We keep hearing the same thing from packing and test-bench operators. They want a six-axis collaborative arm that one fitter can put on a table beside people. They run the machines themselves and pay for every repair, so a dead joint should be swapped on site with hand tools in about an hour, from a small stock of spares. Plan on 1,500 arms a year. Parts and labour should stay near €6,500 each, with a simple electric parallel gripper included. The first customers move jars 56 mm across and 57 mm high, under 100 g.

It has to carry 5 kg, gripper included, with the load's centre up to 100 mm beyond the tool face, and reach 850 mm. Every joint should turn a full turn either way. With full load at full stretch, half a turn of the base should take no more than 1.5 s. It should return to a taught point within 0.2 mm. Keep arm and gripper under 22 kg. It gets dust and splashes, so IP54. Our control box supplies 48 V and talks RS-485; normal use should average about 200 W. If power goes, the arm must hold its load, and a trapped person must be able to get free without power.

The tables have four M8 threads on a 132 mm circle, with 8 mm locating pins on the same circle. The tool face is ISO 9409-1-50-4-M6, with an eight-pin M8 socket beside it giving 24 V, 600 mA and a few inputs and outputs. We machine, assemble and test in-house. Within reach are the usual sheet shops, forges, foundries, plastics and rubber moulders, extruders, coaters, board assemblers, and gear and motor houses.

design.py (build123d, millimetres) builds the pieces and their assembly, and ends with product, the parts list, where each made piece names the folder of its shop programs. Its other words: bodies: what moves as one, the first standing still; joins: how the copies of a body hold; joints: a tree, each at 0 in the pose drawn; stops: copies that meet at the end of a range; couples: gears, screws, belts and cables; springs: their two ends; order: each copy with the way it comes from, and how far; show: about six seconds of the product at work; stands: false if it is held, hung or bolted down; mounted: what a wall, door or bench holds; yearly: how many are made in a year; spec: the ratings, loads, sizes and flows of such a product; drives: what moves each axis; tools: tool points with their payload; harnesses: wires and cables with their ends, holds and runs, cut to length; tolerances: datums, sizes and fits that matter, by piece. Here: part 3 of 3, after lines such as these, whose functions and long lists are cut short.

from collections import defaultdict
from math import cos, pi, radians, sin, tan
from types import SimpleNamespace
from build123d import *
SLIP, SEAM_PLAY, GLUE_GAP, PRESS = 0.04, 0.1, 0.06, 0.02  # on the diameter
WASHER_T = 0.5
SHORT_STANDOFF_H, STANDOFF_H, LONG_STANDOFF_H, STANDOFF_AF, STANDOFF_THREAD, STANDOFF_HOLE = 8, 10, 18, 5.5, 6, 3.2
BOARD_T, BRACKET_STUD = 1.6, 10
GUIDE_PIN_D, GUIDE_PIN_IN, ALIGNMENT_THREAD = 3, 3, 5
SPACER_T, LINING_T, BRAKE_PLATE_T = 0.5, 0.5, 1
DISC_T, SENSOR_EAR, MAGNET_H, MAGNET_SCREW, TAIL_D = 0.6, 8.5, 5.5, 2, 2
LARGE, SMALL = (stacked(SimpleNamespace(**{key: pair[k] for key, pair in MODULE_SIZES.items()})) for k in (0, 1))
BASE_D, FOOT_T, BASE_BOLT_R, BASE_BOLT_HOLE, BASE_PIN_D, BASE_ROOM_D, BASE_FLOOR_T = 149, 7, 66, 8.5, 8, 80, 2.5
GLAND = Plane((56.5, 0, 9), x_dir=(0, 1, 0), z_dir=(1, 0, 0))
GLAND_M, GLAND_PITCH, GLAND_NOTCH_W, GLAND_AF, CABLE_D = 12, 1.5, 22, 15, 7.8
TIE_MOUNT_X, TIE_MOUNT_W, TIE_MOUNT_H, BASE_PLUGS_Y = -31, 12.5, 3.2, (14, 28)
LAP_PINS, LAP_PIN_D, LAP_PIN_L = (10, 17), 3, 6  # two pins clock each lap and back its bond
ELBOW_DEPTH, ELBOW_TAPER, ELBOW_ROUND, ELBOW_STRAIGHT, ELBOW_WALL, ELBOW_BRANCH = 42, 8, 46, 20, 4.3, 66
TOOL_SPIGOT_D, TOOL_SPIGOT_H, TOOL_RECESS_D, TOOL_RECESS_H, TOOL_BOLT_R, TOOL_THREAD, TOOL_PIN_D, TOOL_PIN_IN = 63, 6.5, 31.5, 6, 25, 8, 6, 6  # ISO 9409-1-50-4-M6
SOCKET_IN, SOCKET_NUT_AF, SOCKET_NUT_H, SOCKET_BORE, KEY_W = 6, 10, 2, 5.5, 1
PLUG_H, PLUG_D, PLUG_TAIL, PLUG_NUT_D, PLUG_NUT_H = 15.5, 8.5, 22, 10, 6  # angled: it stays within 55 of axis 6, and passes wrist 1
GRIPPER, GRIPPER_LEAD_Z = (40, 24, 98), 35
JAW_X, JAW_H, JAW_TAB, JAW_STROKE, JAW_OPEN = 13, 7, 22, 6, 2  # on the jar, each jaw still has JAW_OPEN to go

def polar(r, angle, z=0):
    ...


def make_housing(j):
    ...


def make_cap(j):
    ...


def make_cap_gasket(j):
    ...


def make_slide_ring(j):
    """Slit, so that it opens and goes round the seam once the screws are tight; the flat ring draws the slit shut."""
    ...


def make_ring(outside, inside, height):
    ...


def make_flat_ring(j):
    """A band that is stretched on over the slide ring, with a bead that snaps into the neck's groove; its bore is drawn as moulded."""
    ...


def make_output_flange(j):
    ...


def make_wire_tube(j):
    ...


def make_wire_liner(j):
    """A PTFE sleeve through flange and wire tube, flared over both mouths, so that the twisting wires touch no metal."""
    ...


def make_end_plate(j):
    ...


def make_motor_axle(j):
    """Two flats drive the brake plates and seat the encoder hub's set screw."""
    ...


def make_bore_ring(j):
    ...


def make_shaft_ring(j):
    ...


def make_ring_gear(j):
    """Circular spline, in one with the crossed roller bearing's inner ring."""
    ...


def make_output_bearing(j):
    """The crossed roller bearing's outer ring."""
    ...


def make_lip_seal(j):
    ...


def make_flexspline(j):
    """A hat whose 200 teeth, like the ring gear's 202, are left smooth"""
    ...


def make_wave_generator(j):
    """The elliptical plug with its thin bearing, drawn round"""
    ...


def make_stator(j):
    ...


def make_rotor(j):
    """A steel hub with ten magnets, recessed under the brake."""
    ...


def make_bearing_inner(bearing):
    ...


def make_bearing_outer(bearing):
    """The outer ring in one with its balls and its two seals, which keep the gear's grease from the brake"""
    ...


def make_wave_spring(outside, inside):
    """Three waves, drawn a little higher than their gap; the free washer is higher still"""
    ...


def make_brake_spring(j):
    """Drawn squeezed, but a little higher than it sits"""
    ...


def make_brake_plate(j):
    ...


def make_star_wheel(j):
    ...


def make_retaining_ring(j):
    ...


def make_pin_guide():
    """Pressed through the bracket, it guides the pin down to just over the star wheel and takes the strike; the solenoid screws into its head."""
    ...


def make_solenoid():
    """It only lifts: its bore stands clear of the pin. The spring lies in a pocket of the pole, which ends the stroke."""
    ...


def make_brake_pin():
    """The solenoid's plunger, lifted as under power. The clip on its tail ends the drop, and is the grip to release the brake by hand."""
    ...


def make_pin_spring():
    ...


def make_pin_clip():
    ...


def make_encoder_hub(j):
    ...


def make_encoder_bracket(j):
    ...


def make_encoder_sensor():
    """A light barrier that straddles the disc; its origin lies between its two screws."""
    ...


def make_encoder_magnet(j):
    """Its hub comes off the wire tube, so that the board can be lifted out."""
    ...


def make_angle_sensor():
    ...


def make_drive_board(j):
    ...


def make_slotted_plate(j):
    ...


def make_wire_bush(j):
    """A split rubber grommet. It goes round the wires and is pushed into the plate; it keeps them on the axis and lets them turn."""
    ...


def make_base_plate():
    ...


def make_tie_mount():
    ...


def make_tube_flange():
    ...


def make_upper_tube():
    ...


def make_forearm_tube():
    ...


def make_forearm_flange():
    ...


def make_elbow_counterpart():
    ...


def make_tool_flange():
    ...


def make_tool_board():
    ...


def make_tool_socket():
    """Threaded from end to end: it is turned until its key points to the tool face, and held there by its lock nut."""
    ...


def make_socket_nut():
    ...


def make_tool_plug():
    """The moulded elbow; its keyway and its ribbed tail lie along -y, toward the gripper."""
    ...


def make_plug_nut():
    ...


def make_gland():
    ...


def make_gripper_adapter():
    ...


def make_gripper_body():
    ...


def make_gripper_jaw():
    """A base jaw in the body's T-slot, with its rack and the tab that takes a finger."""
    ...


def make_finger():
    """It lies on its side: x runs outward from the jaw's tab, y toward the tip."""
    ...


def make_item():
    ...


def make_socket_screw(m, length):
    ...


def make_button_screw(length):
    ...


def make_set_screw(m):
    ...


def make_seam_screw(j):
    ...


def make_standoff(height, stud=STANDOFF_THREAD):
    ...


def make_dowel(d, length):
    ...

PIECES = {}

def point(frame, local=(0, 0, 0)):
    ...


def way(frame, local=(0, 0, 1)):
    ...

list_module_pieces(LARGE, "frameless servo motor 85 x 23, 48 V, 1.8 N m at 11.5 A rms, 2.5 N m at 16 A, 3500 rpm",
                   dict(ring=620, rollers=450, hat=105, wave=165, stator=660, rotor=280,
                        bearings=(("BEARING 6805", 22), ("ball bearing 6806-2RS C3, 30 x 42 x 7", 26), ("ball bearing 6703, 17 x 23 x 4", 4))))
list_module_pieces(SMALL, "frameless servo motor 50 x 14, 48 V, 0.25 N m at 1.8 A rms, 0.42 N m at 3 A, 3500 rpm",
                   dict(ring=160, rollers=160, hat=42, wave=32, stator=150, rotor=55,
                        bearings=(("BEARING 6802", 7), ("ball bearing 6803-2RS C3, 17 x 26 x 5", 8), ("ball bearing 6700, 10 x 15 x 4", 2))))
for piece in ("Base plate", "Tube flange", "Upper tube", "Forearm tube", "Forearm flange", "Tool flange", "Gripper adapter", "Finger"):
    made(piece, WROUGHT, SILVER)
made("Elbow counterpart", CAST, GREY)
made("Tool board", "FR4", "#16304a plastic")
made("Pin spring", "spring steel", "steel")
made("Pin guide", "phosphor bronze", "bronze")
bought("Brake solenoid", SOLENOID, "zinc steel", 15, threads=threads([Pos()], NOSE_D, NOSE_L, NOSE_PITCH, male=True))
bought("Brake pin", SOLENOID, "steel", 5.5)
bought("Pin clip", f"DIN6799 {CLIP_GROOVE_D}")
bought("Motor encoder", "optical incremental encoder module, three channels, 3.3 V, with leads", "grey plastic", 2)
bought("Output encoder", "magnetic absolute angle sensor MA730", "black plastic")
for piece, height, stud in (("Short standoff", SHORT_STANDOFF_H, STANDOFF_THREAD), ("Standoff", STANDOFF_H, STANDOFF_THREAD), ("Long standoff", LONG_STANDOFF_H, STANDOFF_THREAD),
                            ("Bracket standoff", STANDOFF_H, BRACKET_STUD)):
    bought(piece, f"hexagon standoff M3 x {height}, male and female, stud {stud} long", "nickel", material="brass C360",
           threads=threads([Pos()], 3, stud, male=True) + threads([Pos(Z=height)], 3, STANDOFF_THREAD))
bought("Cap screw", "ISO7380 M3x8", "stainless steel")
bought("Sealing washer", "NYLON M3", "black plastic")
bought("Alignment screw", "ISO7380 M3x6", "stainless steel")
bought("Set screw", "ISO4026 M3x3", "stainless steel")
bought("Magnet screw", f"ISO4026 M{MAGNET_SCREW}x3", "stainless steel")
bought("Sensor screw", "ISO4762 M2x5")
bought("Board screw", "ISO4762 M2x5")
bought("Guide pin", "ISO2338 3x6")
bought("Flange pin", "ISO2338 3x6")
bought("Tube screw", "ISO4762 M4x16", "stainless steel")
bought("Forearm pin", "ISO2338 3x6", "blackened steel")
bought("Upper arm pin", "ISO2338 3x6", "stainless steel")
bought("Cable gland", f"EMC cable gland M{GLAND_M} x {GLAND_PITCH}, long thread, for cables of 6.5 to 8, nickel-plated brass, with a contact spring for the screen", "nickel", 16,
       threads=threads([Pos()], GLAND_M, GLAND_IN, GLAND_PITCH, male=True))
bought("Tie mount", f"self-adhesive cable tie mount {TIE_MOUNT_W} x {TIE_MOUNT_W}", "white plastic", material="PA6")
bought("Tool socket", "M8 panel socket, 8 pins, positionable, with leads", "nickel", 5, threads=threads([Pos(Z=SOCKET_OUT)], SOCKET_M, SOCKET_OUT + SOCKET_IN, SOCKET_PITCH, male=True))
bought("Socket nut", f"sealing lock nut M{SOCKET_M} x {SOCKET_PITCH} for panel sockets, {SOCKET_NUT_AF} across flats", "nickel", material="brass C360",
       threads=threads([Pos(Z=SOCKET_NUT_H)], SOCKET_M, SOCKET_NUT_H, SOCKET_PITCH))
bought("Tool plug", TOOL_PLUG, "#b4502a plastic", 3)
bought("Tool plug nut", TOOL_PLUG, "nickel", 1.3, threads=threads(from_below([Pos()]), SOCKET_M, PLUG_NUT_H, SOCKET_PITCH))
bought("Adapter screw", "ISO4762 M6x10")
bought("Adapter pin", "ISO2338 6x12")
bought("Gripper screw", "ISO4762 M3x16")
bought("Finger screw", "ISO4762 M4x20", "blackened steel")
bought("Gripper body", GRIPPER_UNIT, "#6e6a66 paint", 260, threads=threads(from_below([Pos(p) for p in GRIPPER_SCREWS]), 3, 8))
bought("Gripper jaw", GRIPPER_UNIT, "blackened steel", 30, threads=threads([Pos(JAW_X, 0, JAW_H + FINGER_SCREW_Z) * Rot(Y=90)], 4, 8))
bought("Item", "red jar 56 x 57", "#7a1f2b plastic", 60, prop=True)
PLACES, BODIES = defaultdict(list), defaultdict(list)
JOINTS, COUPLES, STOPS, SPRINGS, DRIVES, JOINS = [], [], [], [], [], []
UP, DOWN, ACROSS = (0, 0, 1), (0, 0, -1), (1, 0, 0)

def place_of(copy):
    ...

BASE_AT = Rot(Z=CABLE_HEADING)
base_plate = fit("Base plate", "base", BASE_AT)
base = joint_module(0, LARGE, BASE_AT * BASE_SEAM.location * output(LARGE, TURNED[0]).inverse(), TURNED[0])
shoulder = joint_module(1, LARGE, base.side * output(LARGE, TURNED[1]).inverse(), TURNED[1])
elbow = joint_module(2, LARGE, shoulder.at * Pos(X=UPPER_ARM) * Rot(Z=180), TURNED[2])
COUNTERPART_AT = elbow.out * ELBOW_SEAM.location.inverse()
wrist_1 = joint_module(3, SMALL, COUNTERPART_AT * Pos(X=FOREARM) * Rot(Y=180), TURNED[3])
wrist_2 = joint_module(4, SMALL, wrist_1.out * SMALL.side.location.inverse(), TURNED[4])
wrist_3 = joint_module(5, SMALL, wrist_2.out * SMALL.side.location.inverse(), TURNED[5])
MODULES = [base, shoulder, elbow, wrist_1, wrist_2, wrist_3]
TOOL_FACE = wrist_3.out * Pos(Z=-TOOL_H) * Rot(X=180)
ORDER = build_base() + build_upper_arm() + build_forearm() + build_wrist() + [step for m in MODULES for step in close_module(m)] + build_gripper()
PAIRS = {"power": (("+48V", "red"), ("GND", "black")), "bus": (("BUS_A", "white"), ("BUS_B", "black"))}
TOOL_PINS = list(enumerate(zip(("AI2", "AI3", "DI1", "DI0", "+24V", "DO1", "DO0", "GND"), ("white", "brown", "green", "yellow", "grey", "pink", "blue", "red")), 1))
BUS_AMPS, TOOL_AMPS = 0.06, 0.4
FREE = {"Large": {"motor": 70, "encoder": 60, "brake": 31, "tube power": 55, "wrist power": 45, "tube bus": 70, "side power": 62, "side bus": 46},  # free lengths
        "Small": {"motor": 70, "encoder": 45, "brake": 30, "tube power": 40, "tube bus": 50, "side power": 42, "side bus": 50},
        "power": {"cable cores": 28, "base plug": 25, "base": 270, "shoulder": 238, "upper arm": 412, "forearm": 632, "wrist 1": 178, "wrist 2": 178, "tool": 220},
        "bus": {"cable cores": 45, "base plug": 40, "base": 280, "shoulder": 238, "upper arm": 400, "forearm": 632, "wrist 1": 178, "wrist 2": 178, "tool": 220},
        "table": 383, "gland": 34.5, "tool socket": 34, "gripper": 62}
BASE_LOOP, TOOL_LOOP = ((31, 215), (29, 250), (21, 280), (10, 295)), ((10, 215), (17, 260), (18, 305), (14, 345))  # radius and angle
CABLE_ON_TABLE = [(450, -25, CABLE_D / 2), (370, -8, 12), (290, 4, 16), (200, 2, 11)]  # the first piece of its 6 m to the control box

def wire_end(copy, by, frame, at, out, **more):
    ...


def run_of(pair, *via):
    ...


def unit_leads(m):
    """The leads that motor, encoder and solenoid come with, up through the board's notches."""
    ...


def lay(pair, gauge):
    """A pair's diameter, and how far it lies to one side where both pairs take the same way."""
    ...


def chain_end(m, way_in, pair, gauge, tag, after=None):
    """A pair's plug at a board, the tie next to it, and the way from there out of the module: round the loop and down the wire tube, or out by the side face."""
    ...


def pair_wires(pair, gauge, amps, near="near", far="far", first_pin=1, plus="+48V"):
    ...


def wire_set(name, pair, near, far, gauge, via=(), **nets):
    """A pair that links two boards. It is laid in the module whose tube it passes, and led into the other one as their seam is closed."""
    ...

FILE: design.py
def base_plug(pair, side, mate, **more):
    """One half of a plug pair in the base plate, where the arm cable and the base joint part."""
    by, y = {"power": ("XT60", BASE_PLUGS_Y[0]), "bus": ("JST SM 2", BASE_PLUGS_Y[1])}[pair]
    return {"by": by, "at": point(BASE_AT, (0, y, GLAND.origin.Z)), "out": way(BASE_AT, (side, 0, 0)), "row": way(BASE_AT, (0, 1, 0)), "mates": mate, **more}


def arm_cable():
    gland = BASE_AT * GLAND.location
    end, *lie = (point(BASE_AT, p) for p in CABLE_ON_TABLE)
    ends = {"box": {"by": "open", "at": end, "out": list((Vector(lie[0]) - Vector(end)).normalized())},
            "jacket": {"by": "strip", "at": point(BASE_AT, (BASE_ROOM_D / 2 - 4, 0, GLAND.origin.Z)), "along": way(gland, DOWN)}}
    kinds = [(net, colour, LARGE.chain_amps) for net, colour in PAIRS["power"]] + [(net, f"{colour} 0.13 mm2", BUS_AMPS) for net, colour in PAIRS["bus"]]
    cores = [[net, str(k), str(k), *kind] for k, (net, *kind) in enumerate(kinds, 1)]
    return {"name": "arm cable", "after": "Cable gland-1", "ends": ends | {pair: base_plug(pair, 1, f"base {pair} wires.near", fitted_in_place=True) for pair in PAIRS},
            "holds": {"gland": {"by": "Cable gland-1", "at": point(gland, (0, 0, 14)), "along": way(gland)}},
            "runs": [["box", FREE["table"], *lie, "gland", FREE["gland"], "jacket"], *[run_of(pair, "jacket", FREE[pair]["cable cores"], pair) for pair in PAIRS]],
            "cables": [{"kind": "2x3.4+2x0.13 screened white cable, thin-wall PTFE cores, twisted pair", "d": CABLE_D, "from": "box", "to": "jacket", "cores": cores}],
            "wires": [wire for k, pair in enumerate(PAIRS) for wire in pair_wires(pair, "cable", LARGE.chain_amps, "jacket", pair, 2 * k + 1)]}


def base_wires(pair):
    """A second loop, round the axis in the base plate, shares the twist."""
    b, (d, aside) = chain_end(base, "tube", pair, "base", "far"), lay(pair, "base")
    z = BASE_FLOOR_T + TIE_MOUNT_H + d / 2
    tie = {"tie": "Tie mount-1", "at": point(BASE_AT, (TIE_MOUNT_X + aside, 0, z)), "along": way(BASE_AT, (0, -1, 0))}
    loop = [point(BASE_AT, polar(r - aside, angle, z)) for r, angle in BASE_LOOP]
    return {"name": f"base {pair} wires", "after": base.cap_posts[-1], "ends": {"near": base_plug(pair, -1, f"arm cable.{pair}")} | b.ends, "holds": {"near tie": tie} | b.holds,
            "runs": [run_of(pair, "near tie", FREE[pair]["base plug"], "near"), run_of(pair, "near tie", FREE[pair]["base"], *loop, *b.way_out[::-1], "far tie"), b.tail],
            "wires": pair_wires(pair, "base", LARGE.chain_amps)}


def tool_wires(pair):
    a, aside = chain_end(wrist_3, "tube", pair, "Small", "near"), lay(pair, "Small")[1]
    plug = {"ref": "J1", "mm2": 0.34} if pair == "power" else {"ref": "J3"}  # J1 has the contacts for AWG22, SPH-001T
    loop = [point(wrist_3.out, polar(r - aside, angle, -6)) for r, angle in TOOL_LOOP]
    return {"name": f"tool {pair} wires", "after": wrist_3.cap_posts[-1], "ends": a.ends | {"far": {"board": "Tool board-1", "after": "Board screw-2", **plug}}, "holds": a.holds,
            "runs": [a.tail, run_of(pair, "near tie", FREE[pair]["tool"], *a.way_out, *loop, "far")], "wires": pair_wires(pair, "Small", TOOL_AMPS, plus="+48V>FEED")}


def chain(pair):
    """One pair's way from the base plate to the tool board."""
    in_elbow = [point(COUNTERPART_AT, (x, lay(pair, "forearm")[1], z)) for x, z in ((5, 15), (ELBOW_BRANCH, 0))]
    return [base_wires(pair), wire_set("shoulder", pair, (base, "side"), (shoulder, "tube"), "Large"), wire_set("upper arm", pair, (shoulder, "side"), (elbow, "side"), "Large"),
            wire_set("forearm", pair, (elbow, "tube"), (wrist_1, "side"), "forearm", in_elbow, plus="WRISTS>+48V"),
            wire_set("wrist 1", pair, (wrist_1, "tube"), (wrist_2, "side"), "Small"), wire_set("wrist 2", pair, (wrist_2, "tube"), (wrist_3, "side"), "Small"), tool_wires(pair)]


def tool_leads():
    outlet, plug, gripper = (place_of(copy) for copy in ("Tool socket-1", "Tool plug-1", "Gripper body-1"))
    return [{"name": "tool socket leads", "after": "Board screw-2",
             "ends": {"socket": wire_end("Tool socket-1", "lead", outlet, (0, 0, -SOCKET_IN), DOWN, pins={str(k): point(outlet, polar(1.6, 45 * k, -SOCKET_IN)) for k, _ in TOOL_PINS}),
                      "board": {"board": "Tool board-1", "ref": "J2", "fitted_in_place": True}},
             "runs": [["socket", FREE["tool socket"], "board"]], "wires": [[net, f"socket.{k}", f"board.{k}", f"AWG30 PTFE {colour}", 0.6] for k, (net, colour) in TOOL_PINS]},
            {"name": "gripper cable", "after": "Tool plug-1",
             "ends": {"plug": wire_end("Tool socket-1", "M8 8", plug, (0, -PLUG_TAIL, PLUG_H - PLUG_D / 2), (0, -1, 0), drawn="Tool plug-1"),
                      "gripper": wire_end("Gripper body-1", "lead", gripper, (GRIPPER[0] / 2, 0, GRIPPER_LEAD_Z), ACROSS)},
             "runs": [["plug", FREE["gripper"], "gripper"]],
             "cables": [{"kind": "8x0.14 grey cable", "d": 4.9, "from": "plug", "to": "gripper", "cores": [[net, str(k), str(k), colour, 0.2] for k, (net, colour) in TOOL_PINS]}]}]


HARNESSES = [*[leads for m in MODULES for leads in unit_leads(m)], arm_cable(), *chain("power"), *chain("bus"), *tool_leads()]


def copies(name, piece):
    return [place * piece for place in PLACES[name]]


if __name__ == "__main__":
    assembly = Compound(children=[
        *copies("Base plate", make_base_plate()),  # Base plate
        *copies("Tube flange", make_tube_flange()),  # Tube flange
        *copies("Upper tube", make_upper_tube()),  # Upper tube
        *copies("Elbow counterpart", make_elbow_counterpart()),  # Elbow counterpart
        *copies("Forearm tube", make_forearm_tube()),  # Forearm tube
        *copies("Forearm flange", make_forearm_flange()),  # Forearm flange
        *copies("Tool flange", make_tool_flange()),  # Tool flange
        *copies("Tool board", make_tool_board()),  # Tool board
        *copies("Large housing", make_housing(LARGE)),  # Large housing
        *copies("Large cap", make_cap(LARGE)),  # Large cap
        *copies("Large cap gasket", make_cap_gasket(LARGE)),  # Large cap gasket
        *copies("Large slide ring", make_slide_ring(LARGE)),  # Large slide ring
        *copies("Large flat ring", make_flat_ring(LARGE)),  # Large flat ring
        *copies("Large output flange", make_output_flange(LARGE)),  # Large output flange
        *copies("Large wire tube", make_wire_tube(LARGE)),  # Large wire tube
        *copies("Large wire liner", make_wire_liner(LARGE)),  # Large wire liner
        *copies("Large end plate", make_end_plate(LARGE)),  # Large end plate
        *copies("Large motor axle", make_motor_axle(LARGE)),  # Large motor axle
        *copies("Large star wheel", make_star_wheel(LARGE)),  # Large star wheel
        *copies("Large brake plate", make_brake_plate(LARGE)),  # Large brake plate
        *copies("Large encoder hub", make_encoder_hub(LARGE)),  # Large encoder hub
        *copies("Large encoder bracket", make_encoder_bracket(LARGE)),  # Large encoder bracket
        *copies("Large drive board", make_drive_board(LARGE)),  # Large drive board
        *copies("Large slotted plate", make_slotted_plate(LARGE)),  # Large slotted plate
        *copies("Large wire bush", make_wire_bush(LARGE)),  # Large wire bush
        *copies("Large ring gear", make_ring_gear(LARGE)),  # Large ring gear
        *copies("Large output bearing", make_output_bearing(LARGE)),  # Large output bearing
        *copies("Large lip seal", make_lip_seal(LARGE)),  # Large lip seal
        *copies("Large flexspline", make_flexspline(LARGE)),  # Large flexspline
        *copies("Large wave generator", make_wave_generator(LARGE)),  # Large wave generator
        *copies("Large stator", make_stator(LARGE)),  # Large stator
        *copies("Large rotor", make_rotor(LARGE)),  # Large rotor
        *copies("Large retaining ring", make_retaining_ring(LARGE)),  # Large retaining ring
        *copies("Large seam screw", make_seam_screw(LARGE)),  # Large seam screw
        *copies("Large front bearing inner", make_bearing_inner(LARGE.front_bearing)),  # Large front bearing inner
        *copies("Large front bearing outer", make_bearing_outer(LARGE.front_bearing)),  # Large front bearing outer
        *copies("Large rear bearing inner", make_bearing_inner(LARGE.rear_bearing)),  # Large rear bearing inner
        *copies("Large rear bearing outer", make_bearing_outer(LARGE.rear_bearing)),  # Large rear bearing outer
        *copies("Large tube bearing inner", make_bearing_inner(LARGE.tube_bearing)),  # Large tube bearing inner
        *copies("Large tube bearing outer", make_bearing_outer(LARGE.tube_bearing)),  # Large tube bearing outer
        *copies("Large bore ring", make_bore_ring(LARGE)),  # Large bore ring
        *copies("Large shaft ring", make_shaft_ring(LARGE)),  # Large shaft ring
        *copies("Large bearing spring", make_wave_spring(LARGE.front_bearing[1] - 0.4, LARGE.front_bearing[3] + 2)),  # Large bearing spring
        *copies("Large brake spring", make_brake_spring(LARGE)),  # Large brake spring
        *copies("Large brake lining", make_ring(LARGE.lining_d, LARGE.axle_d + 0.2, LINING_T)),  # Large brake lining
        *copies("Large spacer", make_ring(LARGE.spacer_d, LARGE.axle_d + 0.1, SPACER_T)),  # Large spacer
        *copies("Large encoder disc", make_ring(LARGE.disc_d, LARGE.disc_seat_d + GLUE_GAP, DISC_T)),  # Large encoder disc
        *copies("Large encoder magnet", make_encoder_magnet(LARGE)),  # Large encoder magnet
        *copies("Large gear screw", make_socket_screw(LARGE.screw, LARGE.gear_screw)),  # Large gear screw
        *copies("Large flange screw", make_socket_screw(LARGE.screw, LARGE.ring_screw)),  # Large flange screw
        *copies("Small housing", make_housing(SMALL)),  # Small housing
        *copies("Small cap", make_cap(SMALL)),  # Small cap
        *copies("Small cap gasket", make_cap_gasket(SMALL)),  # Small cap gasket
        *copies("Small slide ring", make_slide_ring(SMALL)),  # Small slide ring
        *copies("Small flat ring", make_flat_ring(SMALL)),  # Small flat ring
        *copies("Small output flange", make_output_flange(SMALL)),  # Small output flange
        *copies("Small wire tube", make_wire_tube(SMALL)),  # Small wire tube
        *copies("Small wire liner", make_wire_liner(SMALL)),  # Small wire liner
        *copies("Small end plate", make_end_plate(SMALL)),  # Small end plate
        *copies("Small motor axle", make_motor_axle(SMALL)),  # Small motor axle
        *copies("Small star wheel", make_star_wheel(SMALL)),  # Small star wheel
        *copies("Small brake plate", make_brake_plate(SMALL)),  # Small brake plate
        *copies("Small encoder hub", make_encoder_hub(SMALL)),  # Small encoder hub
        *copies("Small encoder bracket", make_encoder_bracket(SMALL)),  # Small encoder bracket
        *copies("Small drive board", make_drive_board(SMALL)),  # Small drive board
        *copies("Small slotted plate", make_slotted_plate(SMALL)),  # Small slotted plate
        *copies("Small wire bush", make_wire_bush(SMALL)),  # Small wire bush
        *copies("Small ring gear", make_ring_gear(SMALL)),  # Small ring gear
        *copies("Small output bearing", make_output_bearing(SMALL)),  # Small output bearing
        *copies("Small lip seal", make_lip_seal(SMALL)),  # Small lip seal
        *copies("Small flexspline", make_flexspline(SMALL)),  # Small flexspline
        *copies("Small wave generator", make_wave_generator(SMALL)),  # Small wave generator
        *copies("Small stator", make_stator(SMALL)),  # Small stator
        *copies("Small rotor", make_rotor(SMALL)),  # Small rotor
        *copies("Small retaining ring", make_retaining_ring(SMALL)),  # Small retaining ring
        *copies("Small seam screw", make_seam_screw(SMALL)),  # Small seam screw
        *copies("Small front bearing inner", make_bearing_inner(SMALL.front_bearing)),  # Small front bearing inner
        *copies("Small front bearing outer", make_bearing_outer(SMALL.front_bearing)),  # Small front bearing outer
        *copies("Small rear bearing inner", make_bearing_inner(SMALL.rear_bearing)),  # Small rear bearing inner
        *copies("Small rear bearing outer", make_bearing_outer(SMALL.rear_bearing)),  # Small rear bearing outer
        *copies("Small tube bearing inner", make_bearing_inner(SMALL.tube_bearing)),  # Small tube bearing inner
        *copies("Small tube bearing outer", make_bearing_outer(SMALL.tube_bearing)),  # Small tube bearing outer
        *copies("Small bore ring", make_bore_ring(SMALL)),  # Small bore ring
        *copies("Small shaft ring", make_shaft_ring(SMALL)),  # Small shaft ring
        *copies("Small bearing spring", make_wave_spring(SMALL.front_bearing[1] - 0.4, SMALL.front_bearing[3] + 2)),  # Small bearing spring
        *copies("Small brake spring", make_brake_spring(SMALL)),  # Small brake spring
        *copies("Small brake lining", make_ring(SMALL.lining_d, SMALL.axle_d + 0.2, LINING_T)),  # Small brake lining
        *copies("Small spacer", make_ring(SMALL.spacer_d, SMALL.axle_d + 0.1, SPACER_T)),  # Small spacer
        *copies("Small encoder disc", make_ring(SMALL.disc_d, SMALL.disc_seat_d + GLUE_GAP, DISC_T)),  # Small encoder disc
        *copies("Small encoder magnet", make_encoder_magnet(SMALL)),  # Small encoder magnet

        *copies("Small gear screw", make_socket_screw(SMALL.screw, SMALL.gear_screw)),  # Small gear screw
        *copies("Small flange screw", make_socket_screw(SMALL.screw, SMALL.ring_screw)),  # Small flange screw
        *copies("Pin guide", make_pin_guide()),  # Pin guide
        *copies("Brake solenoid", make_solenoid()),  # Brake solenoid
        *copies("Brake pin", make_brake_pin()),  # Brake pin
        *copies("Pin spring", make_pin_spring()),  # Pin spring
        *copies("Pin clip", make_pin_clip()),  # Pin clip
        *copies("Motor encoder", make_encoder_sensor()),  # Motor encoder
        *copies("Output encoder", make_angle_sensor()),  # Output encoder
        *copies("Short standoff", make_standoff(SHORT_STANDOFF_H)),  # Short standoff
        *copies("Standoff", make_standoff(STANDOFF_H)),  # Standoff
        *copies("Long standoff", make_standoff(LONG_STANDOFF_H)),  # Long standoff
        *copies("Bracket standoff", make_standoff(STANDOFF_H, BRACKET_STUD)),  # Bracket standoff
        *copies("Cap screw", make_button_screw(8)),  # Cap screw
        *copies("Sealing washer", make_ring(7, 3.2, WASHER_T)),  # Sealing washer
        *copies("Alignment screw", make_button_screw(6)),  # Alignment screw
        *copies("Set screw", make_set_screw(3)),  # Set screw
        *copies("Magnet screw", make_set_screw(MAGNET_SCREW)),  # Magnet screw
        *copies("Sensor screw", make_socket_screw(2, 5)),  # Sensor screw
        *copies("Board screw", make_socket_screw(2, 5)),  # Board screw
        *copies("Guide pin", make_dowel(GUIDE_PIN_D, 2 * GUIDE_PIN_IN)),  # Guide pin
        *copies("Flange pin", make_dowel(GUIDE_PIN_D, 2 * GUIDE_PIN_IN)),  # Flange pin
        *copies("Tube screw", make_socket_screw(4, 16)),  # Tube screw
        *copies("Forearm pin", make_dowel(LAP_PIN_D, LAP_PIN_L)),  # Forearm pin
        *copies("Upper arm pin", make_dowel(LAP_PIN_D, LAP_PIN_L)),  # Upper arm pin
        *copies("Cable gland", make_gland()),  # Cable gland
        *copies("Tie mount", make_tie_mount()),  # Tie mount
        *copies("Tool socket", make_tool_socket()),  # Tool socket
        *copies("Socket nut", make_socket_nut()),  # Socket nut
        *copies("Tool plug", make_tool_plug()),  # Tool plug
        *copies("Tool plug nut", make_plug_nut()),  # Tool plug nut
        *copies("Gripper adapter", make_gripper_adapter()),  # Gripper adapter
        *copies("Adapter screw", make_socket_screw(6, 10)),  # Adapter screw
        *copies("Adapter pin", make_dowel(TOOL_PIN_D, 2 * TOOL_PIN_IN)),  # Adapter pin
        *copies("Gripper screw", make_socket_screw(3, 16)),  # Gripper screw
        *copies("Gripper body", make_gripper_body()),  # Gripper body
        *copies("Gripper jaw", make_gripper_jaw()),  # Gripper jaw
        *copies("Finger", make_finger()),  # Finger
        *copies("Finger screw", make_socket_screw(4, 20)),  # Finger screw
        *copies("Item", make_item()),  # Item
    ])

product = {
    "name": "Six-axis collaborative arm, 5 kg, 850 mm",
    "yearly": 1500,
    "pieces": PIECES,
    "bodies": dict(BODIES),
    "joins": JOINS,
    "joints": JOINTS,
    "couples": COUPLES,
    "stops": STOPS,
    "springs": SPRINGS,
    "drives": DRIVES,
    "tools": [{"on": "Tool flange-1", "at": point(TOOL_FACE), "payload_kg": 5}],
    "tolerances": {"together": [["Upper tube", "Tube flange"], ["Forearm tube", "Forearm flange"], ["Forearm tube", "Elbow counterpart"]]},  # the laps' pin holes
    "order": ORDER,
    "harnesses": HARNESSES,
    "show": [
        {"move": {"shoulder": 14, "elbow": 10, "wrist 1": -24}, "seconds": 1},
        {"move": {"base": 70, "wrist 2": -70}, "seconds": 1.2},
        {"move": {"base": 140, "shoulder": -20, "elbow": 38, "wrist 1": -18, "wrist 2": 0, "wrist 3": -360}, "seconds": 2.2},
        {"move": {"base": 70, "shoulder": 10, "elbow": 15, "wrist 1": -25, "wrist 3": -180}, "seconds": 1.1},
        {"move": {"base": 0, "shoulder": 0, "elbow": 0, "wrist 1": 0, "wrist 3": 0}, "seconds": 1.1},
        {"move": {"grip": JAW_STROKE - JAW_OPEN}, "seconds": 0.4},
    ],
    "stands": False,
    "mounted": ["Base plate-1"],  # by four M8 screws, which belong to the table
    "spec": {"grams": 18400 + 500, "volts": 48, "watts": 200, "ip": 54,  # the arm, and an estimate for gripper, adapter and fingers
             "mates": [["Base plate-1", "PCD 132"], ["Tool flange-1", "PCD 50"]]},
}
